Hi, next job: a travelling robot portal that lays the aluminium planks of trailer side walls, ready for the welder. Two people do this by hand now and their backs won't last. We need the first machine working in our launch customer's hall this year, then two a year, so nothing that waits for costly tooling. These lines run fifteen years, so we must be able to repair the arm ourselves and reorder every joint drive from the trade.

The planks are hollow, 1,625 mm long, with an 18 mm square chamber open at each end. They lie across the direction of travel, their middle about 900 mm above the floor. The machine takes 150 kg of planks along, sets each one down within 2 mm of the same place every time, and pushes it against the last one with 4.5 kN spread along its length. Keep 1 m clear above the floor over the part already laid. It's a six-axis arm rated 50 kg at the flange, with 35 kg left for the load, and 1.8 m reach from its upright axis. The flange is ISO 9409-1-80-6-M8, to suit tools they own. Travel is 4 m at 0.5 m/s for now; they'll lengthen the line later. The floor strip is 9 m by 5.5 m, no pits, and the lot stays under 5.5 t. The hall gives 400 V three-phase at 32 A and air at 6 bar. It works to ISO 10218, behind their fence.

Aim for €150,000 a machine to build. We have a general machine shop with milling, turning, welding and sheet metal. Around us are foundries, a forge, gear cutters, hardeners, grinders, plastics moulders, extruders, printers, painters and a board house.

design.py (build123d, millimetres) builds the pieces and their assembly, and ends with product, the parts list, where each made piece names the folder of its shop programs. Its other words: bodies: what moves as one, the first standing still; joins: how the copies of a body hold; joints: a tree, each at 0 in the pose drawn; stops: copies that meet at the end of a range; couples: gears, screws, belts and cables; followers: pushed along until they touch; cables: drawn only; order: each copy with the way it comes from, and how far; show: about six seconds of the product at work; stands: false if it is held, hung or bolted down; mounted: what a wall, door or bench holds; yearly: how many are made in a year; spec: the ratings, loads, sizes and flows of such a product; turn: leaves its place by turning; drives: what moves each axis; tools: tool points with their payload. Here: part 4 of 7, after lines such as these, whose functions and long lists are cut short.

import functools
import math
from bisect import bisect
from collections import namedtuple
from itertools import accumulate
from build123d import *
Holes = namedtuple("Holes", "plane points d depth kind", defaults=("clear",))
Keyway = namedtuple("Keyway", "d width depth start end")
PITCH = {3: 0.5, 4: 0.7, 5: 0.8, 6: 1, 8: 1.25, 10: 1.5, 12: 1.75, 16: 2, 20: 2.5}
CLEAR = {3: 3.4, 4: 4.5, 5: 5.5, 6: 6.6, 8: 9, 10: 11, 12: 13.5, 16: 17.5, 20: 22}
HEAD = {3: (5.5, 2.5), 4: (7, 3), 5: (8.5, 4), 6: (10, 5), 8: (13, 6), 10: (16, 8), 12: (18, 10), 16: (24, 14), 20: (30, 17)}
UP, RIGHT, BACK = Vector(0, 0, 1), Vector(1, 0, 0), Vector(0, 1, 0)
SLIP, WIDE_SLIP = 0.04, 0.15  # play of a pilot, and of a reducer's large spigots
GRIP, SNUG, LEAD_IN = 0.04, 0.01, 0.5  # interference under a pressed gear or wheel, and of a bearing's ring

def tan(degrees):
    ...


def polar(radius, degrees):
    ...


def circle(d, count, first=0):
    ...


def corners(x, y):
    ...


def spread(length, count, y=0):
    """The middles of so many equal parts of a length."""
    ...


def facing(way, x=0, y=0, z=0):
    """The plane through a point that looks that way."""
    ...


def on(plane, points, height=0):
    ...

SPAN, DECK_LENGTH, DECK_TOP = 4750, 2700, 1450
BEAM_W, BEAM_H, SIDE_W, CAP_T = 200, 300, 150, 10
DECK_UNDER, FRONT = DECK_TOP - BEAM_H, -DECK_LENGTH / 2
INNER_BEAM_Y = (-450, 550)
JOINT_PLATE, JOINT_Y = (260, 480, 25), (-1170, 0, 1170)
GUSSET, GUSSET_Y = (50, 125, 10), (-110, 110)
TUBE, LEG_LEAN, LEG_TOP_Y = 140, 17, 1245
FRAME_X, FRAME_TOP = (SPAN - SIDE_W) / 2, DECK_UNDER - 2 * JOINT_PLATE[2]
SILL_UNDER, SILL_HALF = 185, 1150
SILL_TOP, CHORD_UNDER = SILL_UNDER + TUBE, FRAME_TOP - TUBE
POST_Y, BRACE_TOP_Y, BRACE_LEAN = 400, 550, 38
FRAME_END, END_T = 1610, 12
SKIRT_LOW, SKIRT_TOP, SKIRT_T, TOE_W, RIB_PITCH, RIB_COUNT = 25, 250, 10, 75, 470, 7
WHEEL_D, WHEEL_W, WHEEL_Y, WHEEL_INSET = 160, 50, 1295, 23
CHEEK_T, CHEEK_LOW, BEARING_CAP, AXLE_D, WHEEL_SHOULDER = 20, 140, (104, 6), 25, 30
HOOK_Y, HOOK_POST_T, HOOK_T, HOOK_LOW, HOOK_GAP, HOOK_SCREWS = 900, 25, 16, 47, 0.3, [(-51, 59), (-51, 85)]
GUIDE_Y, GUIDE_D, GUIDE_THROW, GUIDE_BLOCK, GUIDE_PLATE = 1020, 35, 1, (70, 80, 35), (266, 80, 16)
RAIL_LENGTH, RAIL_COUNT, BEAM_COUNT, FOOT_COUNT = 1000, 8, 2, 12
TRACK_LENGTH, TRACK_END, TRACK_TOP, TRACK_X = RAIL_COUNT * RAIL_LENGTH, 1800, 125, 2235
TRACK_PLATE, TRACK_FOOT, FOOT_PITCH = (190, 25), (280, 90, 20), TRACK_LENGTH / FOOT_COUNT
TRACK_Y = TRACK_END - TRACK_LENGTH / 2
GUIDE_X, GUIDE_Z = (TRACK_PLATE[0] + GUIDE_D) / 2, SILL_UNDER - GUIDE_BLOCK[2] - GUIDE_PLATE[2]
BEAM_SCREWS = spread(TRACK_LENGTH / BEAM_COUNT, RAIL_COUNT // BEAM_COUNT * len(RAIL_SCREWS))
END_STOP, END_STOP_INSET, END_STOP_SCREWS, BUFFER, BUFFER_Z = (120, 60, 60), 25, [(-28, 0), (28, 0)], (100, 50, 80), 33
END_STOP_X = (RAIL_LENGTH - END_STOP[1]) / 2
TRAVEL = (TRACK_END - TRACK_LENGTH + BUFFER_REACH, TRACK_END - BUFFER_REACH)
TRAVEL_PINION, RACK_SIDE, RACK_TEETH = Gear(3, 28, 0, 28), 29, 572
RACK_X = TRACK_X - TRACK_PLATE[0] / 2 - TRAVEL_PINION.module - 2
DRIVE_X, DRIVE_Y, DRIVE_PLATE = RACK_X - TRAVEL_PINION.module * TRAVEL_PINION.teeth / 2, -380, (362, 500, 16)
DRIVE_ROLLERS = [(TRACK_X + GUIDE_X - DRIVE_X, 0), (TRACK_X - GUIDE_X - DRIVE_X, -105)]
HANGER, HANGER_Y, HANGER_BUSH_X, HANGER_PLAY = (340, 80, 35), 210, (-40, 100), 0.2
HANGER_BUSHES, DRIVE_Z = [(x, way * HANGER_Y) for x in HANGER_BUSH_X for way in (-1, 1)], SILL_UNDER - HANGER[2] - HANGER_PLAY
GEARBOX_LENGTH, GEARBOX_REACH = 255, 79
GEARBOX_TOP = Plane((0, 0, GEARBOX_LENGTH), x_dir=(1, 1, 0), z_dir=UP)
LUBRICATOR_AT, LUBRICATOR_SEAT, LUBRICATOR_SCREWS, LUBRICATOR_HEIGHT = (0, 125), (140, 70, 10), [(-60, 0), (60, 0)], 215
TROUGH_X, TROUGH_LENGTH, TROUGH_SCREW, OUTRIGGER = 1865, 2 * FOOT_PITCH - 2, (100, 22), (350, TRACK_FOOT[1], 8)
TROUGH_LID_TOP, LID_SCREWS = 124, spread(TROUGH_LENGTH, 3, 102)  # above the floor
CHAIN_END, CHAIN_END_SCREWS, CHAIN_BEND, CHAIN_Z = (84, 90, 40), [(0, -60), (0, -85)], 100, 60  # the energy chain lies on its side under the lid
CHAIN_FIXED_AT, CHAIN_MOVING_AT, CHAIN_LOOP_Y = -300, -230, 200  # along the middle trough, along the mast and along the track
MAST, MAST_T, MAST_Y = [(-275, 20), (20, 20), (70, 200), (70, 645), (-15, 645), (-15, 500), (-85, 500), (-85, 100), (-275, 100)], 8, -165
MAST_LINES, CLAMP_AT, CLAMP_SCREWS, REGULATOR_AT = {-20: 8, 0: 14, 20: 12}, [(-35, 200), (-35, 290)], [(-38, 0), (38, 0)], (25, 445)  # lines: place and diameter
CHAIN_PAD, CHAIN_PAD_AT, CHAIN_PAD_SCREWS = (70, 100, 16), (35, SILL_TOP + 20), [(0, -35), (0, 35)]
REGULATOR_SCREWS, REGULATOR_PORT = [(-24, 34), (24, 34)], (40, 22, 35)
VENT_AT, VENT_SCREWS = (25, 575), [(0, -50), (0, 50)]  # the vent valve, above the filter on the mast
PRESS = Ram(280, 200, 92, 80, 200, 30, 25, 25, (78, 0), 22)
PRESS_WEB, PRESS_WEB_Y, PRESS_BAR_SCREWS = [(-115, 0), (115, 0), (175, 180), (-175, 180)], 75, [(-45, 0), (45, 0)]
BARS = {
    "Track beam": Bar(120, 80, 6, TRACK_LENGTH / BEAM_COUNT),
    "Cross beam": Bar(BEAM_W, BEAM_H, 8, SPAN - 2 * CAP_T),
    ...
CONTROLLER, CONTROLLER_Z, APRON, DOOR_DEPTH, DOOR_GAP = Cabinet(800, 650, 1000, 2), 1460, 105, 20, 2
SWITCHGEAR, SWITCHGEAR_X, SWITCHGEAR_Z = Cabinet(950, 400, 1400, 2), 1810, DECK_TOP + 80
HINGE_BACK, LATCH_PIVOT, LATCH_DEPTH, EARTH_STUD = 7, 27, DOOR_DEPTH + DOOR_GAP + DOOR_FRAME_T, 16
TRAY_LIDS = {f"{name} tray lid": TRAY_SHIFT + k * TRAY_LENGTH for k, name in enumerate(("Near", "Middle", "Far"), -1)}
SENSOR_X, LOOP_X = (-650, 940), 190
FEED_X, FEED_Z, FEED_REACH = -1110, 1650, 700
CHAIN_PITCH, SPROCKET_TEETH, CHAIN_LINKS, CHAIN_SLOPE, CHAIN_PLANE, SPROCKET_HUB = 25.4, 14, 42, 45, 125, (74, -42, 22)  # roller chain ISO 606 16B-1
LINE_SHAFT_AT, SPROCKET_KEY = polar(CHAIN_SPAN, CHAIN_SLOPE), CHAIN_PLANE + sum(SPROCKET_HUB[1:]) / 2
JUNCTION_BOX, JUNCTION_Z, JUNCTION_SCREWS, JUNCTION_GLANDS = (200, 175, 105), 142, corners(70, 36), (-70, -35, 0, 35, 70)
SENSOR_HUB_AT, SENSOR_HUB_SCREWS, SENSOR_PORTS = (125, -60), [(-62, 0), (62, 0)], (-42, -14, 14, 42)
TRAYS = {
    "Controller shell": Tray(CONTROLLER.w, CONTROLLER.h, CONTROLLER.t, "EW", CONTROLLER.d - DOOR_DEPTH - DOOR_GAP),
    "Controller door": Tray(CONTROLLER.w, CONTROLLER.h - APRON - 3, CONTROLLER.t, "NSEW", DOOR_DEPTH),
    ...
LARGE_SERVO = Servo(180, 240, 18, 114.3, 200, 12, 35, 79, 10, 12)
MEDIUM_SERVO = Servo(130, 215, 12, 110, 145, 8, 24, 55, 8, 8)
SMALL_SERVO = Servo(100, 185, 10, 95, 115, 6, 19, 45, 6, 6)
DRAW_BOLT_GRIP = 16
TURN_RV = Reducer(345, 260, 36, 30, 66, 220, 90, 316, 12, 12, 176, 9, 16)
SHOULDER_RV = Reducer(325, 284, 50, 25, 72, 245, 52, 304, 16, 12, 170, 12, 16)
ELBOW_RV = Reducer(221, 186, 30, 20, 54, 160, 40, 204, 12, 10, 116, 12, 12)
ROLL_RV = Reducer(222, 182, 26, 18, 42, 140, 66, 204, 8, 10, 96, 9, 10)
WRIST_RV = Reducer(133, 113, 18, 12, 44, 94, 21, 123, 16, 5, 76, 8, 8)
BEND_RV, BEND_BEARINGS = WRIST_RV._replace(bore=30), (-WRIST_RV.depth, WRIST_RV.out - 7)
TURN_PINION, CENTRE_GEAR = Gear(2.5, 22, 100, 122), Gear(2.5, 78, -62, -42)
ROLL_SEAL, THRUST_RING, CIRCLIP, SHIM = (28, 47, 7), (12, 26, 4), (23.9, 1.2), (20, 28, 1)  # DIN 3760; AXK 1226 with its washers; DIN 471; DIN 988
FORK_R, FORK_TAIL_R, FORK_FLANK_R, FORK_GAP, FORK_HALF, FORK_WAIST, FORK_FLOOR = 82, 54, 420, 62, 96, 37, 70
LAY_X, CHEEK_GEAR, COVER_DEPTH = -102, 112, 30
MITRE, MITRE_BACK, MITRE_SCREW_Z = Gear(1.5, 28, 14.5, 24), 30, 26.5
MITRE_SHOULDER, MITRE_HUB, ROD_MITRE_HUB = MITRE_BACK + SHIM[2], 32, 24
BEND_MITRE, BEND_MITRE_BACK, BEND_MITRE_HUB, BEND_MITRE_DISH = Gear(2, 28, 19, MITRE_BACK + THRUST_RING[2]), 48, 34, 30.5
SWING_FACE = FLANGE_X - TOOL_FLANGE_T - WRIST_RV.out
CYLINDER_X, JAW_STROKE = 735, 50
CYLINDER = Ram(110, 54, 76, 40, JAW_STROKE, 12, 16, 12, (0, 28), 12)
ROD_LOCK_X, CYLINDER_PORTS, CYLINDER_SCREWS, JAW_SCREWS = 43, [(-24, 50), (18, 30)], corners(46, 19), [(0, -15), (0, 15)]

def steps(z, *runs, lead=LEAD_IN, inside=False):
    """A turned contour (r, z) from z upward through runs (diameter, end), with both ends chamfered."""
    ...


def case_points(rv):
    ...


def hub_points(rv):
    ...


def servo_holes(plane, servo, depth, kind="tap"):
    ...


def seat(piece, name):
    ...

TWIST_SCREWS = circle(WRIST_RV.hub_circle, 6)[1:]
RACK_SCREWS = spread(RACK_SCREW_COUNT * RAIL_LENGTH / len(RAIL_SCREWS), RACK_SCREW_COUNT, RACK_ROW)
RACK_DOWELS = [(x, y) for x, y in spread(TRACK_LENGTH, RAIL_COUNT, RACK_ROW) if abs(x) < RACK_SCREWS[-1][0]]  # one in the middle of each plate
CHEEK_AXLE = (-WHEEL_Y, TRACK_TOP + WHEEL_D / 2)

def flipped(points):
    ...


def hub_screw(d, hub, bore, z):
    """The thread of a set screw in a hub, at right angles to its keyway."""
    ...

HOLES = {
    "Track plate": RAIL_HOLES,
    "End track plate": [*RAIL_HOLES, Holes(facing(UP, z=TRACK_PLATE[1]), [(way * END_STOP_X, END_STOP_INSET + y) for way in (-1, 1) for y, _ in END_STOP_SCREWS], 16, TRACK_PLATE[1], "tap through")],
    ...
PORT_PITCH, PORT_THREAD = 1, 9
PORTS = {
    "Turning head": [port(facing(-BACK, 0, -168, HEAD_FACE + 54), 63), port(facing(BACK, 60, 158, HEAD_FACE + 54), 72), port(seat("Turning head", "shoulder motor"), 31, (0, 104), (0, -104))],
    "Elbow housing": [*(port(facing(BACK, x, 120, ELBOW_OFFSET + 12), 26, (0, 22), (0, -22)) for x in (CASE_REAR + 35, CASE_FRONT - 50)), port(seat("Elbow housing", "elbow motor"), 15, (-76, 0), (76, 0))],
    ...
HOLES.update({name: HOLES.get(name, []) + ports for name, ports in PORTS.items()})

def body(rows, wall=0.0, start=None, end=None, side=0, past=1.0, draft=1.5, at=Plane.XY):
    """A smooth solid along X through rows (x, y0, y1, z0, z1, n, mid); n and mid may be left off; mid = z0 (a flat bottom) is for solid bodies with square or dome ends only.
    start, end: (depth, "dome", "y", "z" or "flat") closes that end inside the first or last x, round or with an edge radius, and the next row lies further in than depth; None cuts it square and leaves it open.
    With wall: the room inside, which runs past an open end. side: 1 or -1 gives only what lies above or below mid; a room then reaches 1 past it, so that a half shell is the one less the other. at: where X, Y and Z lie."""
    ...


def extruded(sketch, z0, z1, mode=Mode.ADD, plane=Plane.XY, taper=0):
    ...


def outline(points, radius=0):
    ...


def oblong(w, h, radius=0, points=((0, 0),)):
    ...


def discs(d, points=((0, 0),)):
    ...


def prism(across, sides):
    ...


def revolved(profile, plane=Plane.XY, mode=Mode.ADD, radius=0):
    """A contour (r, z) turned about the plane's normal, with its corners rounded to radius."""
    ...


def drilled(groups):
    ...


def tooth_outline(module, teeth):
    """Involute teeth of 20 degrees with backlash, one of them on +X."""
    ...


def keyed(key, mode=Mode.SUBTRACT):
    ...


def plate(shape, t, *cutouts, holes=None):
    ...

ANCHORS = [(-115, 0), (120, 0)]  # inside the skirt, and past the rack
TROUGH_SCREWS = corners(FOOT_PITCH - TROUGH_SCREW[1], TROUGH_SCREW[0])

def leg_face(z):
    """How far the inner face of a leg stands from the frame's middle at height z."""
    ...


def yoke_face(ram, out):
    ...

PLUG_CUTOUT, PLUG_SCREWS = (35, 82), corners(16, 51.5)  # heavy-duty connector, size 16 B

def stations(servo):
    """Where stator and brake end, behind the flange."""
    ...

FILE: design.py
def make_servo_rotor(servo):
    end, brake = stations(servo)
    shoulder = 18 if servo is SMALL_SERVO else 10
    with BuildPart() as piece:
        extruded(discs(servo.shaft + 6), brake - 10, shoulder)
        extruded(discs(servo.shaft - SLIP / 2), shoulder, servo.reach)
        extruded(discs(0.6 * servo.frame), end + 6.2, -servo.flange - 4.2)
        keyed(Keyway(servo.shaft, servo.key, 2.5, shoulder + 2, servo.reach - 2), Mode.ADD)
        drilled(shaft_end(servo))
    return piece.part


def make_servo_brake(servo):
    end, brake = stations(servo)
    with BuildPart() as piece:
        extruded(prism(servo.frame - 8, 8), brake, end)
        chamfer(piece.faces().sort_by(Axis.Z)[0].edges(), 4)
        extruded(discs(servo.shaft + 7), brake, end, Mode.SUBTRACT)
    return piece.part


def make_servo_encoder(servo):
    brake = stations(servo)[1]
    with BuildPart() as piece:
        extruded(discs(0.72 * servo.frame), -servo.length, brake)
        fillet(piece.edges().sort_by(Axis.Z)[0], 8)
        extruded(discs(20, [(0, brake - 14)]), 0, 0.36 * servo.frame + 18, plane=Plane.YZ)
        extruded(discs(servo.shaft + 7), brake - 11, brake, Mode.SUBTRACT)
    return piece.part


def carrier_contour(rv, play):
    r = (rv.hub - WIDE_SLIP) / 2 + play
    return [(0, -rv.depth), (r, -rv.depth), (r, -play), (r + 4, -play), (r + 4, rv.flange + play), (r, rv.flange + play), (r, rv.out), (0, rv.out)]


def make_reducer_case(rv):
    with BuildPart() as piece:
        revolved([(0, -rv.depth), *steps(-rv.depth, (rv.spigot - WIDE_SLIP, 0), (rv.od, rv.flange), (rv.spigot - WIDE_SLIP, rv.out - 5)), (0, rv.out - 5)])
        revolved(carrier_contour(rv, 0.05), mode=Mode.SUBTRACT)
        if rv in (TURN_RV, ELBOW_RV):  # shield, with windows for the grease
            revolved([(r, -rv.depth - z) for r, z in ((rv.bore / 2, 0.5), (rv.hub / 2 + 1, 0.5), (rv.hub / 2 + 1, 0), (rv.hub / 2 + 8, 0), (rv.hub / 2 + 8, 1.5), (rv.bore / 2, 1.5))])
            extruded(discs(30, circle(rv.hub - 50, 4)), -rv.depth - 2, -rv.depth, Mode.SUBTRACT)
        extruded(discs(CLEAR[rv.case_screw], case_points(rv)), 0, rv.flange, Mode.SUBTRACT)
    return piece.part


def make_reducer_carrier(rv, name):
    with BuildPart() as piece:
        revolved(carrier_contour(rv, 0))
        extruded(discs(rv.bore), -rv.depth, rv.out, Mode.SUBTRACT)
        if rv in (TURN_RV, ROLL_RV, WRIST_RV, BEND_RV):
            extruded(discs(rv.bore + 6.1), -0.05, 10.05, Mode.SUBTRACT)
        for z in BEND_BEARINGS * (rv is BEND_RV):
            extruded(discs(BEARINGS["6805"][1] - SNUG), z, z + BEARINGS["6805"][2], Mode.SUBTRACT)
        drilled(BOUGHT_HOLES[name])
    return piece.part


def make_centre_gear():
    with BuildPart() as piece:
        extruded(tooth_outline(*CENTRE_GEAR[:2]), CENTRE_GEAR.start, CENTRE_GEAR.end)
        extruded(discs(TURN_RV.bore - 1), CENTRE_GEAR.end, 30)
        extruded(discs(TURN_RV.bore + 6), 0, 10)
        extruded(discs(72), CENTRE_GEAR.start, 30, Mode.SUBTRACT)
    return piece.part


def make_input_gear(d, servo, length):
    with BuildPart() as piece:
        extruded(discs(d), 10, length)
        extruded(discs(servo.shaft), 10, servo.reach + 1, Mode.SUBTRACT)
        keyed(Keyway(servo.shaft, servo.key, 3, 10, servo.reach + 1))
        extruded(discs(CLEAR[servo.bolt]), 10, length, Mode.SUBTRACT)
        extruded(discs(HEAD[servo.bolt][0] + 2), servo.reach + DRAW_BOLT_GRIP, length, Mode.SUBTRACT)
    return piece.part


def make_roll_input():
    with BuildPart() as piece:
        extruded(discs(ROLL_RV.bore - 1), -ROLL_RV.depth, 30)
        extruded(discs(ROLL_RV.bore + 6), 0, 10)
        extruded(discs(32), -ROLL_RV.depth, 30, Mode.SUBTRACT)
        extruded(discs(42), -ROLL_RV.depth, -3, Mode.SUBTRACT)
    return piece.part


def wrist_input(start, *runs):
    """A reducer's input gear, ordered with its shank ground to these seats."""
    with BuildPart() as piece:
        revolved([(0, start), *steps(start, *runs), (0, runs[-1][1])])
    return piece.part


def make_bend_input():
    near, far = BEND_BEARINGS
    return wrist_input(FORK_FLOOR + BEND_RV.flange - CHEEK_GEAR, (20 + GRIP, near - 1), (25 + SNUG, near + 7), (28, 0), (BEND_RV.bore + 6, 10), (28, far), (25 + SNUG, BEND_RV.out - 0.5))


def make_twist_input():
    bore = WRIST_RV.bore
    return wrist_input(MITRE.start - SWING_FACE, (20 + GRIP, MITRE_SHOULDER - SWING_FACE), (25 + SNUG, -43), (30, -WRIST_RV.depth - 2), (bore - 0.4, 0), (bore + 6, 10), (bore - 1, 30))


def ring(bore, outside, width):
    return plate(discs(outside), width, discs(bore))


# A sealed ball bearing is drawn as two plain rings
BEARINGS = {"6207": (35, 72, 17), "6005": (25, 47, 12), "6305": (25, 62, 17), "6805": (25, 37, 7), "6909": (45, 68, 12), "6812": (60, 78, 10)}


def make_inner_ring(number):
    bore, outside, width = BEARINGS[number]
    return ring(bore, bore + 0.32 * (outside - bore), width)


def make_outer_ring(number):
    bore, outside, width = BEARINGS[number]
    return ring(bore + 0.32 * (outside - bore), outside, width)


def make_needle_bush():
    return ring(12.03, 16 + GRIP, 10)


def make_circlip():
    bore, t = CIRCLIP
    eyes = [polar(bore / 2 + 2.2, way * 12) for way in (-1, 1)]
    with BuildPart() as piece:
        extruded(discs(bore + 4.6, [(-0.7, 0)]), 0, t)
        extruded(discs(4.2, eyes), 0, t)
        for gap in (discs(bore), discs(2, eyes), oblong(bore, 2, 0, [(bore / 2, 0)])):
            extruded(gap, 0, t, Mode.SUBTRACT)
    return piece.part


def make_dowel(d, length):
    with BuildPart() as piece:
        extruded(discs(d), 0, length)
        chamfer(piece.edges().filter_by(GeomType.CIRCLE), d / 10)
    return piece.part


def make_diamond_pin():
    with BuildPart() as piece:
        extruded(outline([(-5, 0), (0, -3), (5, 0), (0, 3)]), 8, 16)
        extruded(discs(10), 0, 8)
        revolved([(0, 0), *steps(0, (8 + GRIP, 8), (8, 16)), (0, 16)], mode=Mode.INTERSECT)
    return piece.part


def make_screw(d, length):
    """ISO 4762."""
    with BuildPart() as piece:
        revolved([(0, -length), (0.4 * d, -length), (d / 2, 0.1 * d - length), (d / 2, 0), (HEAD[d][0] / 2, 0), (HEAD[d][0] / 2, 0.9 * d), (HEAD[d][0] / 2 - 0.1 * d, d), (0, d)])
        extruded(prism(HEAD[d][1], 6), 0.45 * d, d, Mode.SUBTRACT)
    return piece.part


def make_set_screw(d, length=6):
    """ISO 4026."""
    with BuildPart() as piece:
        revolved([(0, -length), (0.4 * d, -length), (d / 2, 0.1 * d - length), (d / 2, 0), (0, 0)])
        extruded(prism(d / 2, 6), -d / 2, 0, Mode.SUBTRACT)
    return piece.part


def make_anchor(d, grip):
    """The stud, washer and nut of a floor anchor, as far as they stand above the floor"""
    with BuildPart() as piece:
        extruded(discs(d), 0, grip + 1.4 * d)
        extruded(discs(1.75 * d - 1), grip, grip + d / 8)
        extruded(prism(HEAD[d][0], 6), grip + d / 8, grip + d)
    return piece.part


def make_button_screw():
    """ISO 7380 M4 x 10."""
    with BuildPart() as piece:
        revolved([(0, -10), (2, -10), (2, 0), (3.8, 0), (3.8, 0.4), (3.2, 1.3), (1.7, 2.2), (0, 2.2)])
        extruded(prism(2.5, 6), 0.8, 2.2, Mode.SUBTRACT)
    return piece.part


def make_lid_screw():
    """ISO 7049 4.8 x 13."""
    with BuildPart() as piece:
        revolved([(0, -13), (2.4, -10), (2.4, 0), (4.55, 0), (4.55, 2), (3.5, 3.4), (1.8, 4), (0, 4)])
        for w, h in ((5, 1), (1, 5)):
            extruded(oblong(w, h), 1.5, 4, Mode.SUBTRACT)
    return piece.part


def shaft_end(servo):
    """DIN 332 D."""
    return [Holes(facing(UP, z=servo.reach), [(0, 0)], servo.bolt, 2.4 * servo.bolt, "tap through")]


def hub_holes(rv, depth, points=None):
    return [Holes(facing(UP, z=rv.out), points or hub_points(rv), rv.hub_screw, depth, "tap through")]


BOUGHT_HOLES = {
    "Large servo rotor": shaft_end(LARGE_SERVO), "Medium servo rotor": shaft_end(MEDIUM_SERVO),
    "Mitre gear": hub_screw(4, MITRE_HUB, 20, MITRE_SCREW_Z), "Rod mitre gear": hub_screw(4, ROD_MITRE_HUB, 12, MITRE_SCREW_Z),
    "Bend mitre gear": hub_screw(4, BEND_MITRE_HUB, 20, BEND_MITRE_BACK - 5),
    "Gearbox case": [servo_holes(GEARBOX_TOP, MEDIUM_SERVO, 18, "tap through")],
    "Sprocket": hub_screw(6, SPROCKET_HUB[0], 40, -30), "Conveyor pulley": hub_screw(6, 60, 40, 47),
    "Gearbox output": [Holes(facing(-UP, z=-GEARBOX_REACH), [(0, 0)], 12, 24, "tap through")],
    "Handle lever": [Holes(facing(-UP, z=-LATCH_DEPTH - 3), [(0, 0)], 5, 12, "tap through")],
    "Conduit box": [Holes(facing(-UP), [(-30, 0), (30, 0)], 6, 14, "tap through")],
    "Chain end": [Holes(facing(-UP), flipped(CHAIN_END_SCREWS), 6, 8, "tap through")],
    "Junction box": [Holes(facing(-UP), JUNCTION_SCREWS, 6, 14, "tap through")],
    "Sensor hub": [Holes(facing(-UP), SENSOR_HUB_SCREWS, 5, 12, "tap through")],
    "Press rod": [Holes(yoke_face(PRESS, 0), PRESS_BAR_SCREWS, 12, PRESS.yoke, "tap through")],
    "Hose box": [Holes(facing(-UP), [(0, -45), (0, 45)], 6, 14, "tap through")],
    **dict.fromkeys(("Base plug", "Encoder plug"), [Holes(facing(-UP), PLUG_SCREWS, 4, 10, "tap through")]),
    "Encoder battery": [Holes(facing(-UP), [(-34, 0), (34, 0)], 4, 10, "tap through")],
    "Cylinder rod": [Holes(yoke_face(CYLINDER, JAW_STROKE), JAW_SCREWS, 6, CYLINDER.yoke, "tap through")],
    "Cylinder body": [Holes(facing(-UP), CYLINDER_SCREWS, 6, 12, "tap through")],
    "Turn carrier": hub_holes(TURN_RV, 28), "Shoulder carrier": hub_holes(SHOULDER_RV, 28), "Elbow carrier": hub_holes(ELBOW_RV, 22), "Roll carrier": hub_holes(ROLL_RV, 18),
    "Twist carrier": hub_holes(WRIST_RV, 15, TWIST_SCREWS),
    "Bend carrier": [Holes(facing(-UP, z=-WRIST_RV.depth), hub_points(WRIST_RV), d, depth) for d, depth in ((CLEAR[8], WRIST_RV.depth + WRIST_RV.out), (14, 9))],
}


# Parts list

RED, BLUE, GREY, DARK, WHITE = "#c2341c paint", "#2f3fb5 paint", "#c9c8ca paint", "#4a4b55 paint", "#e2e0dc paint"
BLACK, ZINC, BRIGHT = "#1c1c1e paint", "zinc steel", "steel"
S235, SHEET, GALVANISED, ALLOY = "mild steel S235", "steel DC01", "galvanised steel DX51D", "alloy steel 42CrMo4"
PIECES = {}

def made(material, finish, *names):
    for name in names:
        PIECES[name] = {"folder": name.lower().replace(" ", "_").replace("-", "_"), "material": material, "finish": finish}


def bought(title, finish, material="steel", **grams):
    for key, mass in grams.items():
        name = key.replace("_", " ")
        PIECES[name] = {"bought": title, "finish": finish, "material": material, "grams": mass}
        for holes in BOUGHT_HOLES.get(name, []):
            for x, y in holes.points * holes.kind.startswith("tap"):
                thread(name, False, holes.d, *(holes.plane.from_local_coords((x, y, z)) for z in (0, -holes.depth)))


def thread(name, male, d, start, end, pitch=None):
    PIECES[name].setdefault("threads", []).append({"male": male, "d": d, "pitch": pitch or PITCH[d], "from": list(start), "to": list(end)})


made(S235, RED, "Sill", "Leg", "Top chord", "Post", "Brace", "Wheel cheek", "Wheel box lid", "Leg sole", "Frame plate", "Deck plate", "Gusset", "Skirt", "Toe strip", "Skirt rib",
     "Skirt end", "Bumper plate", "Guide block", "Guide plate", "Bearing stand", "Drive plate", "Chain arm", "Bearing cap", "Cross beam", "Inner beam", "Side beam", "Bearer", "Under beam", "Beam cap", "Arm seat",
     "Controller pad", "Sensor pad", "Stand foot", "Stand web", "Stanchion", "Stanchion web", "Stanchion cap", "Motor stool", "Tray bracket")
made(S235, DARK, "Track beam", "Track foot", "Outrigger", "End stop", "Air stand", "Air stand front", "Chain mast", "Fitting bracket", "Valve bracket")
made(ALLOY, BRIGHT, "Track plate", "End track plate")
made(S235, BLUE, "Plug plate", "Hose shelf", "Shoulder cover", "Elbow cover")
made(S235, ZINC, "Pinion washer", "Bend retainer", "Bearing retainer")
made("structural steel S355", ZINC, "Jaw")
made("structural steel S355", BRIGHT, "Cable tube", "Tube flange")
made(S235, GREY, "Pendant peg", "Peg plate")
made(S235, WHITE, "Mullion", "Rebate strip")
made(S235, BLACK, "Hose bracket")
made(GALVANISED, ZINC, "Trough lid", "Cable tray", *TRAY_LIDS)
made(SHEET, ZINC, "Riser cheek", "Riser hood", "End riser cheek", "End riser hood")
made(SHEET, DARK, "Controller shell", "Controller roof", "Controller floor", "Controller chassis", "Controller frame", "Chain trough")
made(SHEET, GREY, "Controller door", "Controller apron")
made(SHEET, WHITE, "Cabinet shell", "Cabinet roof", "Cabinet floor", "Cabinet chassis", "Cabinet frame", "Cabinet left door", "Cabinet right door")
made("cast iron", BLUE, "Arm base", "Turning head", "Lower arm")
made("aluminium A356", BLUE, "Elbow housing", "Forearm", "Wrist fork", "Swing housing", "Wrist cover")
made("aluminium 6061-T6", BLUE, "Motor plate")
made("aluminium 6061-T6", "aluminium", "Gripper plate")
made("aluminium 6063-T6", "aluminium", "Gripper bar")
made("case-hardening steel 16MnCr5", BRIGHT, "Travel pinion", "Turn pinion", "Roll pinion", "Wrist pinion", "Bend wheel", "Twist wheel", "Lay gear", "Wrist wheel")
made(ALLOY, BRIGHT, "Travel wheel", "Wheel axle", "Roll shaft", "Bend lay shaft", "Lay shaft", "Bend tube", "Trunnion", "Tool flange")
made(ALLOY, BLUE, "Roll flange")
made("hardened shaft steel", BRIGHT, "Twist rod", "Line shaft")
made("steel C45", BRIGHT, "Sprocket shaft")
made("FR4", "green", "Brake board")
made(S235, RED, "Drive hanger", "Hook post", "Hold-down hook", "Chain pad", "Conveyor bearer", "Guard lug", "Lifting lug", "Deck stub")
made("steel C45", BRIGHT, "Axle sleeve", "Hanger bush", "Pawl pin")
made("structural steel S355", BLUE, "Shoulder stop", "Elbow stop", "Turn stop pawl")
made(SHEET, BLACK, "Chain guard")
made(S235, RED, "Lubricator post", "Lubricator seat", "Press web", "Press rib", "Press block", "Press seat", "Press bar", "Press bar cap", "Stanchion head", "Stand lug")

# The large and medium servos hold their rated torque to 1500 rpm, about 70 degrees a second at the joint; at the axes' top speeds, 3600 to 3850 rpm, they give about a third of it
SERVOS = {"Large": (LARGE_SERVO, "4.4 kW, 28.4 N m, top speed 4000 rpm, brake 43 N m", 26000), "Medium": (MEDIUM_SERVO, "1.8 kW, 11.5 N m, top speed 4000 rpm, brake 20 N m", 11000),
          "Small": (SMALL_SERVO, "1.5 kW, 4.9 N m, top speed 5000 rpm, brake 8 N m", 6000)}
for size, (_, rating, mass) in SERVOS.items():
    title = f"AC servo motor 400 V {rating} at 24 V, absolute encoder"
    bought(title, BLACK, **{f"{size}_servo_stator": 0.58 * mass, f"{size}_servo_brake": 0.15 * mass, f"{size}_servo_encoder": 0.03 * mass})
    bought(title, BRIGHT, **{f"{size}_servo_rotor": 0.24 * mass})
for title, case, inside in (
        ("RV-200C, hollow, ratio 34.86, with main bearings and lip seal", dict(Turn_reducer=27000), dict(Turn_carrier=24000, Centre_gear=5000)),
        ("RV-320E, ratio 129, with main bearings and lip seal", dict(Shoulder_reducer=18000), dict(Shoulder_carrier=26000, Shoulder_input_gear=1000)),
        ("RV-125N, ratio 121, with main bearings and lip seal", dict(Elbow_reducer=5600), dict(Elbow_carrier=8300, Elbow_input_gear=400)),
        ("RV-50C, hollow, ratio 32.54, with main bearings for 1764 N m and lip seal", dict(Roll_reducer=6700), dict(Roll_carrier=7000, Roll_input=900)),
        ("RV-25N, through-bolted, ratio 41, with main bearings, lip seal and two 37 H7 centre bores", dict(Bend_reducer=1500), dict(Bend_carrier=2300, Bend_input=350)),
        ("RV-25N, ratio 41, with main bearings and lip seal", dict(Twist_reducer=1500), dict(Twist_carrier=2300, Twist_input=460))):
    bought(f"cycloidal reducer {title}", BLUE, **case)
    bought(f"cycloidal reducer {title}", BRIGHT, **inside)
bought("planetary gearbox size 142, ratio 16, 450 N m", BLACK, Gearbox_case=13000, Gearbox_output=6000, Gearbox_sun_gear=450)
bought("bevel geared motor 400 V 2.2 kW, 60 rpm, 330 N m, keyed hollow shaft 40, with brake and encoder", "#2a35a0 paint", Geared_motor=50000, Geared_motor_shaft=2000)
bought("rack lubricator 24 V, 500 cm3", "#cfd0d6 plastic", "PC", Lubricator=1100)
bought("rack lubricator 24 V, 500 cm3", "#d9641e plastic", "ABS", Lubricator_drive=350)
bought("rack module 3, 29 x 29, 5391 long in three lengths, C45 hardened and ground", BRIGHT, Rack=31000)
bought("mitre gear module 1.5, 28 teeth, bore 20 H7, hardened", BRIGHT, Mitre_gear=70)
bought("mitre gear module 1.5, 28 teeth, bore 12 R7, hardened", BRIGHT, Rod_mitre_gear=80)
bought("mitre gear module 2, 28 teeth, dished, bore 20 H7, hardened", BRIGHT, Bend_mitre_gear=170)
bought("eccentric cam follower KRE35, M16x1.5 stud", BRIGHT, Guide_stud=125, Guide_roller=70)
bought("needle bearing HK1210", BRIGHT, Needle_bush=5)
bought("needle thrust bearing AXK1226 with two washers AS1226", BRIGHT, Thrust_washer=9)
bought("shim washer DIN 988 20x28, 0.7 to 1.3, chosen for the backlash", BRIGHT, Mitre_shim=2)
bought("parallel key DIN 6885 A 4x4x10", BRIGHT, Tube_key=1)
bought("parallel key DIN 6885 A 4x4x20", BRIGHT, Rod_key=2)
bought("circlip DIN 471 25x1.2", "blackened steel", "spring steel", Circlip=2)
PIECES["Circlip"]["flexible"] = True
bought("parallel key DIN 6885 A 12x8x56", BRIGHT, Axle_key=40)
bought("diamond locating pin 8 x 16, hardened", BRIGHT, Diamond_pin=5)
bought("flanged ball bearing unit FY 40", "#2a35a0 paint", "cast iron", Flange_bearing=1900)
bought("sprocket 16B-1, 14 teeth, bore 40 H7 with keyway, hardened", BRIGHT, Sprocket=2200)
bought("roller chain 16B-1, 42 links", "blackened steel", Feed_chain=2900)
bought("timing-belt conveyor AT10, 50 x 695, 100 kg, hollow drive pulley 40", "aluminium", "aluminium", Conveyor_frame=5500, Conveyor_pulley=1300)
bought("timing-belt conveyor AT10, 50 x 695, 100 kg, hollow drive pulley 40", "black rubber", "polyurethane", Conveyor_belt=450)
bought("block buffer 100 x 50 x 80, 600 J, M12 stud", "black rubber", "polyurethane", Buffer=520)
bought("guided air cylinder, bore 80, stroke 200, 6 bar, with end switches", BLACK, "aluminium", Press_cylinder=9500)
bought("guided air cylinder, bore 80, stroke 200, 6 bar, with end switches", "blackened steel", Press_rod=6200)
bought("5/3 solenoid valve 24 V, G3/8, vented centre, with twin outlets", "#77736e plastic", "aluminium", Press_valve=900)
bought("self-adhesive polyurethane strip 40 x 6, 2 m", "black rubber", "polyurethane", Press_strip=580)
bought("filter regulator G3/8, 10 bar, with return flow, gauge and elbows", "#7a7268 plastic", "aluminium", Filter_regulator=500)
bought("safety shut-off and vent valve 24 V, G3/8, two-channel, self-monitoring, with slow start, lockable hand slide, silencer and elbows", "#7a7268 plastic", "aluminium", Vent_valve=1400)
bought("clamp for three lines, 8, 14 and 12", "#cfd0d6 plastic", "PP", Line_clamp=55)
bought("sensor hub 24 V, four M12 ports, with plugs", "#b9c0cf plastic", "PA6", Sensor_hub=190)
bought("guided air cylinder, bore 40, stroke 50, 6 bar, with spring-applied rod lock 1000 N and end switches", "#85817c paint", "aluminium", Cylinder_body=750)
bought("guided air cylinder, bore 40, stroke 50, 6 bar, with spring-applied rod lock 1000 N and end switches", BRIGHT, Cylinder_rod=550)
bought("valve island 24 V, six valves, with return-flow regulator and gauge", "#8f8b84 plastic", "aluminium", Valve_island=1300)
bought("junction box IP65 with fieldbus I/O 24 V", "#d8d4c8 plastic", "PC", Junction_box=2400)
bought("light sensor 24 V", "#b9c0cf plastic", "PC", Light_sensor=120)
bought("teach pendant 24 V with stop button and enabling switch", "#8b8c92 plastic", "ABS", Pendant=800)
bought("teach pendant 24 V with stop button and enabling switch", "#cfdcf5 plastic", "glass", Pendant_screen=130)
bought("teach pendant 24 V with stop button and enabling switch", "red plastic", "ABS", Stop_button=30)
bought("teach pendant 24 V with stop button and enabling switch", "black plastic", "PA6", Pendant_strap=30)
bought("weld-on hinge 80 mm, right hand", WHITE, Hinge_pin=65, Hinge_barrel=50)
bought("weld-on hinge 80 mm, left hand", WHITE, Left_hinge_pin=65, Left_hinge_barrel=50)
bought("snap-in swing handle with lock", "black plastic", "PA6", Door_handle=85, Handle_lever=35)
bought("cam tongue 35, square 8", ZINC, Latch_cam=28)
bought("self-adhesive EPDM foam strip 10 x 3, 3.4 m", "black rubber", "EPDM foam", Controller_seal=15)
bought("self-adhesive EPDM foam strip 10 x 3, 3.7 m", "black rubber", "EPDM foam", Cabinet_seal=17)
bought("weld-on earth stud M6 with ring terminal, lock washer and nut", ZINC, Earth_stud=20)
bought("grommet strip for 1.5 mm sheet", "black rubber", "rubber", Edge_grommet=7)
bought("snap-in filter fan 24 V 12 W", "#d4d2ce plastic", "ABS", Filter_fan=600)
bought("snap-in louvre with filter mat", "#d4d2ce plastic", "ABS", Air_filter=220)
bought("rotary main switch 400 V 32 A, three poles, lockable", "black plastic", "PA6", Main_switch=180)
bought("emergency stop button 24 V, latching, two break contacts", "red plastic", "PA6", Emergency_stop=70)
bought("pendant socket with angled plug", "#c8c6bd plastic", "zinc", Pendant_socket=200)
bought("wedge anchor M16 x 145 with nut", ZINC, Track_anchor=110)
bought("panel nut M30x1.5", ZINC, Panel_nut=25)
bought("grommet for a 40 mm hole", "black rubber", "rubber", Grommet=8)
bought("slotted cable duct 40 x 25", "#9a9490 plastic", "PVC", Slotted_duct=220)
bought("energy chain 84 x 40, R100, 2.8 m, for running on its side, with end brackets and strain relief", "black plastic", "PA6", Chain_end=110)
bought("lever-locked modular connector 16 B, 9 poles 690 V 40 A, 12 poles 250 V 10 A, and earth", "#c4c4c2 paint", "aluminium", Base_plug=600)
bought("lever-locked connector 16 B, 40 poles 250 V 10 A, screened", "#c4c4c2 paint", "aluminium", Encoder_plug=550)
bought("encoder back-up battery 3.6 V 2 Ah in a holder", "black plastic", "ABS", Encoder_battery=60)
bought("distributor box for air and 24 V signals", "black plastic", "PA6", Hose_box=900)
bought("conduit Y-box, two ports 48 and one 30", "black plastic", "PA6", Conduit_box=700)
bought("shaft seal DIN 3760 A 65x80x8 NBR", "black rubber", "NBR rubber", Tube_seal=18)
bought("shaft seal DIN 3760 A 28x47x7 NBR", "black rubber", "NBR rubber", Roll_seal=12)
bought("sealing cap VK 80x10 NBR", "black rubber", "NBR rubber", Hub_cap=55)
bought("sealing cap VK 24x7 NBR", "black rubber", "NBR rubber", Flange_cap=5)
bought("grease nipple DIN 71412 A, M8x1 taper", ZINC, Grease_nipple=4)
bought("socket plug DIN 906, M8x1 taper", ZINC, Grease_plug=2)
bought("buffer 16 x 6, M5 stud", "black rubber", "polyurethane", Stop_pad=5)
bought("harness bush for a 53 mm hole", "black rubber", "rubber", Hood_bush=32)
bought("harness bush for a 58 mm hole", "black rubber", "rubber", Window_bush=46)
bought("conduit holder 32", "black plastic", "PA6", Hose_clip=45)
bought("hexagon spacer M3 x 12", "brass", "brass", Board_spacer=2)
bought("servo converter 400 V 10 kVA", "#9a9ca0 plastic", "aluminium", Converter=5500)
bought("two-axis servo amplifier 560 V, 2 x 40 A peak", "#55575c plastic", "aluminium", Servo_amplifier=6000)
bought("robot CPU rack with I/O and safety cards 24 V", ZINC, CPU_rack=5000)
bought("power supply 400 V to 24 V 20 A", "aluminium", "aluminium", Power_supply=1400)
bought("pair of safety contactors 400 V 32 A, four poles, mirror contacts, 24 V coils", "#55575c plastic", "PA6", Contactor_unit=1300)
bought("circuit breaker 400 V 32 A, three poles", "#dcdcd8 plastic", "PA6", Breaker=700)
bought("PLC with I/O 24 V", "#4b5660 plastic", "PC", PLC=1800)
bought("two-channel safety relay 24 V", "yellow plastic", "PC", Safety_relay=350)
bought("frequency inverter 400 V 2.2 kW", "#55575c plastic", "PC", Inverter=2200)
bought("terminal strip 400 V 32 A with earth terminals", "#9a9ca0 plastic", "PA6", Terminal_block=900)
bought("terminal strip 600 V 41 A, 32 poles, with earth terminals", "#9a9ca0 plastic", "PA6", Motor_terminals=500)
thread("Buffer", True, 12, (0, 0, 0), (0, 0, -18))
thread("Stop pad", True, 5, (0, 0, 0), (0, 0, -6))
thread("Grease nipple", True, 8, (0, 0, 0), (0, 0, -5.5), PORT_PITCH)
thread("Grease plug", True, 8, (0, 0, 0), (0, 0, -8), PORT_PITCH)
thread("Lubricator", True, 60, (0, 0, LUBRICATOR_HEIGHT), (0, 0, LUBRICATOR_HEIGHT + 14), 2)
thread("Lubricator drive", False, 60, (0, 0, LUBRICATOR_HEIGHT), (0, 0, LUBRICATOR_HEIGHT + 18), 2)
thread("Guide stud", True, 16, (0, 0, 14), (0, 0, 32.5), 1.5)
thread("Main switch", True, 30, (0, 0, 0), (0, 0, -16), 1.5)
thread("Emergency stop", True, 30, (0, 0, 0), (0, 0, -16), 1.5)
thread("Pendant socket", True, 30, (0, 0, 0), (0, 0, -16), 1.5)
thread("Panel nut", False, 30, (0, 0, 0), (0, 0, 6), 1.5)
thread("Board spacer", True, 3, (0, 0, 0), (0, 0, -5))
thread("Board spacer", False, 3, (0, 0, 12), (0, 0, 4))
for number, (bore, outside, width) in BEARINGS.items():
    for part, share in (("inner", 0.3), ("outer", 0.7)):
        bought(f"BEARING {number}" if number != "6305" else "deep-groove ball bearing 6305-2RS, 25 x 62 x 17", BRIGHT, **{f"Bearing_{number}_{part}": round(share * 0.0043 * (outside ** 2 - bore ** 2) * width)})


# Where each copy sits, what it is joined to, and the order of assembly

PLACES, JOINS, JOINTS, COUPLES, FOLLOWERS, DRIVES, STOPS, MOUNTED = {}, [], [], [], [], [], [], []
BODIES = {"tracks": []}
OVER, ACROSS = Rot(180, 0, 0), Plane.YZ.location


def point(place, x=0, y=0, z=0):
    return [round(v, 4) for v in (place * Pos(x, y, z)).position]


def along(place, way=UP):
    return [round(b - a, 6) for a, b in zip(place.position, (place * Pos(way)).position)]


def last(piece):
    return f"{piece}-{len(PLACES[piece])}"


def join(kind, copy, *others):
    JOINS.extend([copy, other, kind] for other in others)


def seated(rings, shaft, housing):
    join("press", rings[0], shaft)
    join("press", rings[1], housing)


def screw_piece(d, length):
    PIECES[name := f"Screw M{d}x{length}"] = {"bought": f"ISO4762 M{d}x{length}"}
    return name


class Group:
    """Pieces that are put together aside, in the order in which they are added."""

    def __init__(self, name, body):
        self.name, self.body, self.steps = name, body, []

    def copy(self, piece, place, body=None):
        PLACES.setdefault(piece, []).append(place)
        BODIES.setdefault(body or self.body, []).append(name := f"{piece}-{len(PLACES[piece])}")
        return name

    def put(self, names, way, travel):
        self.steps.append({"put": names, "from": list(way), "travel": travel} if self.steps else {"put": names})
        return names

    def add(self, piece, place, way=None, travel=150, body=None, **joins):
        """One copy; it comes along its own z unless a way is given."""
        name, = self.put([self.copy(piece, place, body)], way or along(place), travel)
        for kind, others in joins.items():
            join(kind, name, *others)
        return name

    def thread_in(self, piece, place, rise, aside, body=None):
        """One copy that comes from the side, and then along its own z."""
        self.steps.append({"put": [self.copy(piece, place, body)], "path": [along(place, rise * UP), along(place, Vector(aside))]})

    def unit(self, parts, place, way=None, travel=150):
        """The parts of one bought unit, each with its body."""
        return self.put([self.copy(piece, place, body) for piece, body in parts.items()], way or along(place), travel)

    def screws(self, d, length, places, body=None, travel=0):
        # Every screw is set with thread lock, and the faces round a grease room with liquid gasket; neither is listed as a join
        return self.put([self.copy(screw_piece(d, length), place, body) for place in places], along(places[0]), travel or length + 5)

    def set_screw(self, hub, body=None):
        """Locks the last copy of a gear on its shaft."""
        holes, = {**HOLES, **BOUGHT_HOLES}[hub]
        PIECES[f"Set screw M{holes.d}x6"] = {"bought": f"ISO4026 M{holes.d}x6"}
        self.add(f"Set screw M{holes.d}x6", PLACES[hub][-1] * holes.plane.location * Pos(0, 0, 7 - holes.depth), travel=40, body=body)

    def ports(self, piece, inlet="Grease nipple", body=None):
        """Closes the grease ports of the last copy of a piece."""
        places = [PLACES[piece][-1] * place for holes in PORTS[piece] for place in on(holes.plane, holes.points)]
        for k, place in enumerate(places):
            self.add("Grease plug" if k % 2 else inlet, place, travel=15, body=body)

    def dowels(self, d, length, places, seat, body=None, travel=0):
        # Dowels (m6 in H7), like the keys in their seats, are a tight fit that is drawn at nominal size and listed as pressed
        PIECES[f"Dowel {d}x{length}"] = {"bought": f"ISO2338 {d}x{length}"}
        for place in places:
            self.add(f"Dowel {d}x{length}", place, travel=travel or length, body=body, press=[seat])

    def bearing(self, number, place, inner, outer, way=None, travel=150):
        return self.unit({f"Bearing {number} inner": inner, f"Bearing {number} outer": outer}, place, way, travel)

    def take(self, group, way, travel=300):
        first = not self.steps
        self.steps += [{"group": group.name, "steps": group.steps}, {"put": ["@" + group.name], **({} if first else {"from": list(way), "travel": travel})}]

    def hook(self, group, drop, travel, aside=0):
        """A group that comes from the front, moves left by aside and drops into place."""
        self.steps += [{"group": group.name, "steps": group.steps}, {"put": ["@" + group.name], "path": [[0, 0, drop], *[[aside, 0, 0]] * bool(aside), [0, -travel, 0]]}]


def pattern(place, points, z=0, turn=Pos()):
    return [place * Pos(x, y, z) * turn for x, y in points]


def hinge(name, carrier, place, moves=None, **words):
    JOINTS.append({"name": name, "type": "hinge", "on": carrier, "moves": moves or name, "at": point(place), "axis": along(place), **words})


def couple(follows, drive, between, ratio=None, **words):
    COUPLES.append({"follows": follows, "drive": drive, "between": between, **({"ratio": ratio} if ratio else {}), **words})


def drive(joint, by, rated, peak, speed, **words):
    DRIVES.append({"joint": joint, "by": by, "rated": rated, "peak": peak, "speed": speed, "brake": True, **words})


MOTORS = {}


def fit_servo(group, name, size, place, body, length, spin=0, gear=None, gear_place=Pos()):
    """A servo motor with its gear keyed on and held by a set screw or draw bolt, screwed to its seat. Gives stator, rotor and gear."""
    servo, rotor_body, motor = SERVOS[size][0], f"{name} rotor", Group(f"{name} motor", body)
    parts = motor.unit({f"{size} servo stator": body, f"{size} servo rotor": rotor_body, f"{size} servo brake": body, f"{size} servo encoder": body}, place)[:2]
    PLACES[f"{size} servo rotor"][-1] = place * Rot(0, 0, spin)
    parts.append(motor.add(gear, place * Rot(0, 0, spin) * gear_place, along(place), body=rotor_body))
    if gear in HOLES:
        motor.set_screw(gear, rotor_body)
    else:
        motor.screws(servo.bolt, 5 * round((DRAW_BOLT_GRIP + 1.6 * servo.bolt) / 5), [place * Pos(0, 0, servo.reach + DRAW_BOLT_GRIP)], rotor_body, 80)
    group.take(motor, along(place, -UP), 150)
    group.screws(servo.screw, length, pattern(place, circle(servo.circle, 4, 45), -servo.flange, OVER), body)
    hinge(rotor_body, body, place)
    MOTORS[name] = (body, place, servo)
    return parts


TROUGHS = [Pos(TROUGH_X, TRACK_END - FOOT_PITCH * (k + 0.5), OUTRIGGER[2]) * Rot(0, 0, 90) for k in range(1, FOOT_COUNT - 1, 2)]
TROUGH_WALL = TROUGH_X - TRAYS["Chain trough"].h / 2
CHAIN_FIXED = Pos(TROUGH_WALL + TRAYS["Chain trough"].t, TROUGHS[2].position.Y + CHAIN_FIXED_AT, CHAIN_Z) * Rot(0, 90, 0)
AT_MAST = Plane((CHAIN_FIXED.position.X + 2 * CHAIN_BEND + CHAIN_END[2], MAST_Y, 0), x_dir=-BACK, z_dir=-RIGHT).location
CHAIN_MOVING = AT_MAST * Pos(CHAIN_MOVING_AT, CHAIN_Z) * Rot(0, 0, 90)
ON_POST = Pos(*LUBRICATOR_AT, BARS["Lubricator post"].length + LUBRICATOR_SEAT[2])
RAILS = {}


def at_drive(side, z=DRIVE_Z):
    """On the axis of a travel pinion, with x toward its track."""
    return Pos(side * DRIVE_X, DRIVE_Y, z) * Rot(0, 0, 90 - 90 * side)


def at_hook(frame, way, start, t):
    """A plate across the end frame, from start to start + t away from its middle."""
    return frame * facing(-BACK, y=way * (start + t / 2) + t / 2).location


def rail_under(place):
    return min(RAILS, key=lambda copy: (RAILS[copy].position - place.position).length)


def lay_track(side, name):
    """side: -1 for the near track, 1 for the far one. Gives the rack and both buffers."""
    track, frame = Group(f"{name} track", "tracks"), Pos(side * TRACK_X, TRACK_Y) * Rot(0, 0, 90 * side)
    under = TRACK_TOP - TRACK_PLATE[1]
    beams, lengths = [], pattern(frame, spread(TRACK_LENGTH, BEAM_COUNT))
    for place in lengths:
        beams.append(track.add("Track beam", place * Pos(0, 0, (TRACK_FOOT[2] + under) / 2), weld=beams[-1:]))
    feet = pattern(frame, spread(TRACK_LENGTH, FOOT_COUNT), turn=Rot(0, 0, 90))
    for k, foot in enumerate(feet):
        MOUNTED.append(track.add("Track foot", foot, -UP, weld=[beams[k * BEAM_COUNT // FOOT_COUNT]]))
        if side > 0 and k % 2:
            track.add("Outrigger", Pos(TROUGH_X, foot.position.Y), -RIGHT, weld=MOUNTED[-1:])
    rails = pattern(frame, spread(TRACK_LENGTH, RAIL_COUNT), under)
    for k, place in enumerate(rails):
        RAILS[track.add("Track plate" if 0 < k < RAIL_COUNT - 1 else "End track plate", place)] = place
    track.screws(10, 16, [spot for place in lengths for spot in pattern(place, BEAM_SCREWS, under - BARS["Track beam"].wall, OVER)], travel=110)
    buffers = []
    for way, title in ((-side, "front"), (side, "rear")):
        stop, end = Group(f"{name} {title} stop", "tracks"), rails[-(way > 0)] * Pos(way * END_STOP_X, END_STOP_INSET, TRACK_PLATE[1]) * Rot(0, 0, -90 * way)
        stop.add("End stop", end)
        buffers.append(stop.add("Buffer", end * HOLES["End stop"][0].plane.location))
        track.take(stop, UP, 100)
        track.screws(16, 80, pattern(end, END_STOP_SCREWS, END_STOP[2]))
    place = frame * Pos(0, TRACK_X - RACK_X, under - RACK_SIDE)
    rack = track.add("Rack", place, along(frame, BACK))
    track.screws(8, 40, pattern(place, RACK_SCREWS, 0, OVER), travel=100)
    for spot in pattern(place, RACK_DOWELS, 41, OVER):
        track.dowels(8, 40, [spot], rail_under(spot), travel=100)
    CELL.take(track, UP)  # levelled and set to the portal's gauge, within 1 mm, before the floor is drilled
    MOUNTED.extend(CELL.put([CELL.copy("Track anchor", place, "tracks") for foot in feet for place in pattern(foot, ANCHORS)], UP, 150))
    if side > 0:
        for trough in TROUGHS:
            CELL.add("Chain trough", trough, body="tracks")
        CELL.screws(6, 8, [spot for trough in TROUGHS for spot in pattern(trough, TROUGH_SCREWS, TRAYS["Chain trough"].t)], "tracks")
        CELL.add("Chain end", CHAIN_FIXED, UP, body="tracks")
        CELL.screws(6, 10, pattern(CHAIN_FIXED, CHAIN_END_SCREWS, -TRAYS["Chain trough"].t, OVER), "tracks")
    return rack, buffers


def cover_trough():
    lid = TRAYS["Trough lid"]
    for trough in TROUGHS:
        lip = Plane((TROUGH_WALL - lid.t, trough.position.Y, 0), x_dir=-BACK, z_dir=-RIGHT).location
        CELL.add("Trough lid", Pos(lip.position + (lid.h / 2, 0, TROUGH_LID_TOP)) * Rot(0, 0, 90) * OVER, -RIGHT, 250, "tracks")
        CELL.put([CELL.copy("Lid screw", place, "tracks") for place in pattern(lip, LID_SCREWS)], -RIGHT, 20)


def fit_mast(group):
    group.add("Chain mast", AT_MAST * Pos(0, 0, -MAST_T))
    group.screws(8, 20, pattern(AT_MAST * Pos(*CHAIN_PAD_AT), CHAIN_PAD_SCREWS))
    group.add("Chain end", CHAIN_MOVING)
    group.screws(6, 16, pattern(CHAIN_MOVING, CHAIN_END_SCREWS, -MAST_T, OVER))
    for place in pattern(AT_MAST, CLAMP_AT):
        group.add("Line clamp", place)
        group.screws(6, 30, pattern(place, CLAMP_SCREWS, 24))
    group.add("Filter regulator", AT_MAST * Pos(*REGULATOR_AT))
    group.screws(6, 12, pattern(AT_MAST * Pos(*REGULATOR_AT), REGULATOR_SCREWS, 4))
    group.add("Vent valve", AT_MAST * Pos(*VENT_AT))
    group.screws(6, 12, pattern(AT_MAST * Pos(*VENT_AT), VENT_SCREWS, 4))


def weld_end_frame(group, frame, side):
    """The frame's x points to the middle of the portal. Gives the two plates that meet the buffers."""
    member = lambda half, y, z, angle: half * ACROSS * Pos(y, z) * Rot(0, 0, angle)
    inward, outward, halves = along(frame, RIGHT), along(frame, -RIGHT), [frame, frame * Rot(0, 0, 180)]
    middle = (SILL_TOP + CHORD_UNDER) / 2
    sill = group.add("Sill", member(frame, 0, SILL_UNDER + TUBE / 2, 0))
    webs = [group.add("Brace", member(half, -BRACE_TOP_Y - (CHORD_UNDER - middle) * tan(BRACE_LEAN), middle, 90 - BRACE_LEAN), UP, weld=[sill]) for half in halves]
    webs += [group.add("Post", member(half, -POST_Y, middle, 90), inward, weld=[sill]) for half in halves]
    chord = group.add("Top chord", member(frame, 0, FRAME_TOP - TUBE / 2, 0), UP, weld=webs)
    legs, soles = [], []
    for half in halves:
        rise = (FRAME_TOP - SILL_UNDER) / 2
        legs.append(group.add("Leg", member(half, -LEG_TOP_Y - rise * tan(LEG_LEAN), FRAME_TOP - rise, 90 - LEG_LEAN), along(half, -BACK), weld=[chord]))
        cheeks = [group.add("Wheel cheek", half * Pos(x, 0) * ACROSS, -UP, 250, weld=[sill, legs[-1]]) for x in (-TUBE / 2, TUBE / 2 - CHEEK_T)]
        group.add("Wheel box lid", half * Pos(0, -(leg_face(SILL_TOP) + SILL_HALF) / 2, SILL_TOP - CAP_T), -UP, 250, weld=cheeks)
        soles.append(group.add("Leg sole", half * Pos(0, -(FRAME_END + leg_face(SILL_UNDER)) / 2, SILL_UNDER - CAP_T), -UP, weld=legs[-1:]))
    for y, under in zip(JOINT_Y, ([legs[0], chord], [chord, chord], [chord, legs[1]])):
        top = group.add("Frame plate", frame * Pos(0, y, FRAME_TOP), weld=sorted(set(under)))
        for offset, wall in zip(GUSSET_Y, under):
            for turn in (0, 180):
                place = frame * Pos(0, y + offset, FRAME_TOP) * Rot(0, 0, turn) * facing(BACK, TUBE / 2, -GUSSET[2] / 2).location
                group.add("Gusset", place, along(place, RIGHT), weld=[top, wall])
    for way in (-1, 1):
        group.add("Drive hanger", at_drive(side, SILL_UNDER - HANGER[2]) * Pos(0, way * HANGER_Y), -UP, weld=[sill])
        group.add("Hook post", at_hook(frame, way, HOOK_Y - HOOK_POST_T, HOOK_POST_T), -UP, weld=[sill])
    ends = [frame * facing(-BACK, y=y).location for y in (-FRAME_END, FRAME_END + END_T)]
    ways = [along(half, -BACK) for half in halves]
    if side > 0:
        pad = AT_MAST * Pos(*CHAIN_PAD_AT, -MAST_T - CHAIN_PAD[2])
        arm = group.add("Chain arm", Pos(pad.position + RIGHT * BARS["Chain arm"].length / 2), -RIGHT, 300, weld=[sill])
        group.add("Chain pad", pad, weld=[arm])
        return [group.add("Bumper plate", end, way, weld=[sole]) for end, way, sole in zip(ends, ways, soles)]
    for y in (-GUIDE_Y, GUIDE_Y):
        block = group.add("Guide block", Pos(-TRACK_X - GUIDE_BLOCK[0] / 2 - 8, y, SILL_UNDER - GUIDE_BLOCK[2]), -UP, weld=[sill])
        group.add("Guide plate", Pos(-TRACK_X, y, GUIDE_Z), -UP, weld=[block])
    face = -TUBE / 2 - SKIRT_T
    skirt = group.add("Skirt", frame * Pos(face, 0) * ACROSS, outward, weld=[sill])
    toe = group.add("Toe strip", frame * Pos(face - TOE_W / 2, 0, SKIRT_LOW), outward, weld=[skirt])
    for k in range(RIB_COUNT):
        place = frame * Pos(face, RIB_PITCH * (k - RIB_COUNT // 2), SKIRT_LOW + SKIRT_T) * Rot(0, 0, 180) * facing(-BACK, y=SKIRT_T / 2).location
        group.add("Skirt rib", place, outward, weld=[skirt, toe])
    return [group.add("Skirt end", end, way, weld=[sole, skirt, toe]) for end, way, sole in zip(ends, ways, soles)]


def fit_wheel(group, name, place):
    """The wheel gets its bearings on the bench; its axle slides in by hand, and is screwed to the inner cap."""
    unit, ends = Group(name, name), (place * Rot(0, 180, 0), place)
    wheel = unit.add("Travel wheel", place)
    for k, end in enumerate(ends, 1):
        insert, spot = Group(f"{name} bearing {k}", "portal"), end * Pos(0, 0, WHEEL_SHOULDER)
        seated(insert.bearing("6207", spot, "portal", name), insert.add("Axle sleeve", spot * OVER, along(spot)), wheel)
        unit.take(insert, along(end), 50)
    group.take(unit, -UP, 250)
    group.add("Wheel axle", place)
    for end in ends:
        group.add("Bearing cap", end * Pos(0, 0, TUBE / 2))
        group.screws(6, 20, pattern(end, circle(88, 3, 90), TUBE / 2 + BEARING_CAP[1]))
    group.screws(8, 20, [place * Pos(0, 0, TUBE / 2 + BEARING_CAP[1])])
    hinge(name, "portal", place)
    couple(name, "travel", [wheel, rail_under(place)], friction=True)


def fit_guide_roller(group, place, nut_path):
    body = f"guide roller {len(PLACES.get('Guide roller', [])) + 1}"
    _, roller = group.put([group.copy("Guide stud", place), group.copy("Guide roller", place * Pos(0, 0, -29.95), body)], -UP, 150)
    group.steps.append({"put": [group.copy("Guide nut", place * Pos(0, 0, GUIDE_PLATE[2]))], "path": nut_path})
    hinge(body, "portal", place)
    couple(body, "travel", [roller, rail_under(place)], friction=True)


def hang_drive_plate(group, side, name):
    """The eccentric rollers set the backlash, and keep it where the gauge is out by up to 2 mm."""
    rocker, under, top = Group(f"{name} drive plate", "portal"), at_drive(side, DRIVE_Z - DRIVE_PLATE[2]), at_drive(side, SILL_UNDER)
    group.dowels(20, 60, [under * Pos(RACK_X - DRIVE_X, HANGER_Y, -2)], last("Drive hanger"))
    base, foot, height = rocker.add("Drive plate", under), at_drive(side) * Pos(*LUBRICATOR_AT), BARS["Lubricator post"].length
    post = rocker.add("Lubricator post", foot * Pos(0, 0, height / 2) * Rot(0, 0, 90) * Rot(0, 90, 0), UP, weld=[base])
    rocker.add("Lubricator seat", foot * Pos(0, 0, height), weld=[post])
    for place in pattern(under, DRIVE_ROLLERS):
        fit_guide_roller(rocker, place, [[0, 0, 40]])
    group.take(rocker, -UP)
    for x, y in HANGER_BUSHES:
        group.thread_in("Hanger bush", top * Pos(x, y), 50, (-100, 2 * y))
    group.screws(10, 55, pattern(top, HANGER_BUSHES, 6), travel=260)


def fit_travel_drive(side, name, rack):
    radius = RACK_X - DRIVE_X
    place = Pos(side * DRIVE_X, DRIVE_Y, DRIVE_Z) * Rot(0, 0, 90)
    shaft = place * Rot(0, 0, 90 * side - 180 - math.degrees(side * (DRIVE_Y - TRACK_Y) / radius))
    unit, body = Group(f"{name} travel drive", "portal"), f"{name} pinion"
    _, output = unit.put([unit.copy("Gearbox case", place), unit.copy("Gearbox output", shaft, body)], UP, 0)
    pinion = unit.add("Travel pinion", shaft * Pos(0, 0, -GEARBOX_REACH), -UP, body=body)
    unit.add("Pinion washer", shaft * Pos(0, 0, -GEARBOX_REACH) * OVER, body=body)
    unit.screws(12, 25, [shaft * Pos(0, 0, -GEARBOX_REACH - 5) * OVER], body)
    CELL.take(unit, UP, 150)
    CELL.screws(10, 35, pattern(place, circle(165, 4, 45), 15), travel=GEARBOX_LENGTH + 35)
    *motor, sun = fit_servo(CELL, f"{name} travel", "Medium", place * GEARBOX_TOP.location * Rot(0, 0, 45 * side - 45) * OVER, "portal", 25, gear="Gearbox sun gear")
    CELL.unit({"Lubricator": None, "Lubricator drive": None}, at_drive(side) * ON_POST)
    CELL.screws(6, 16, pattern(at_drive(side) * ON_POST, LUBRICATOR_SCREWS, 8))
    hinge(body, "portal", place)
    couple(body, "travel", [pinion, rack], -side * math.degrees(1 / radius))
    couple(f"{name} travel rotor", body, [sun, output], -16, unit=True)
    return motor


def erect_side(side, name):
    rack, buffers = lay_track(side, name)
    group, frame = Group(f"{name} end frame", "portal"), Pos(side * FRAME_X, 0) * Rot(0, 0, 90 + 90 * side)
    bumpers = weld_end_frame(group, frame, side)
    for k, y in enumerate((-WHEEL_Y, WHEEL_Y), 1):
        fit_wheel(group, f"{name} wheel {k}", frame * Pos(0, y, CHEEK_AXLE[1]) * ACROSS)
    if side < 0:
        STOPS.extend({"joint": "travel", "at": at, "between": [bumper, buffer]} for at, bumper, buffer in zip(TRAVEL, bumpers, buffers))
        for x, y in corners(GUIDE_X, GUIDE_Y):
            fit_guide_roller(group, Pos(x - TRACK_X, y, GUIDE_Z), [[0, 0, 18], [0, -math.copysign(80, y), 0], [0, 0, -200]])
    else:
        fit_mast(group)
    hang_drive_plate(group, side, name)
    CELL.take(group, UP)
    for way in (-1, 1):
        hook = at_hook(frame, way, HOOK_Y, HOOK_T)
        CELL.add("Hold-down hook", hook, along(frame, way * BACK), FRAME_END - HOOK_Y + 50)
        CELL.screws(10, 35, pattern(hook, HOOK_SCREWS, 0, OVER) if way > 0 else pattern(hook, HOOK_SCREWS, HOOK_T))
    return fit_travel_drive(side, name, rack)


def floor_y(box):
    return FRONT + (DOOR_DEPTH + DOOR_GAP + box.d - box.t) / 2


FEED_AT = Pos(FEED_X, INNER_BEAM_Y[0], FEED_Z)
FEED_AXIS = FEED_AT * facing(-RIGHT).location
LINE_AXIS = FEED_AXIS * Pos(*LINE_SHAFT_AT)
SENSORS = [facing(-BACK, x, FRONT, DECK_UNDER + 130).location for x in SENSOR_X]
DECK_EARTH = facing(BACK, SWITCHGEAR_X + 60, FRONT + BEAM_W, DECK_TOP - 80).location
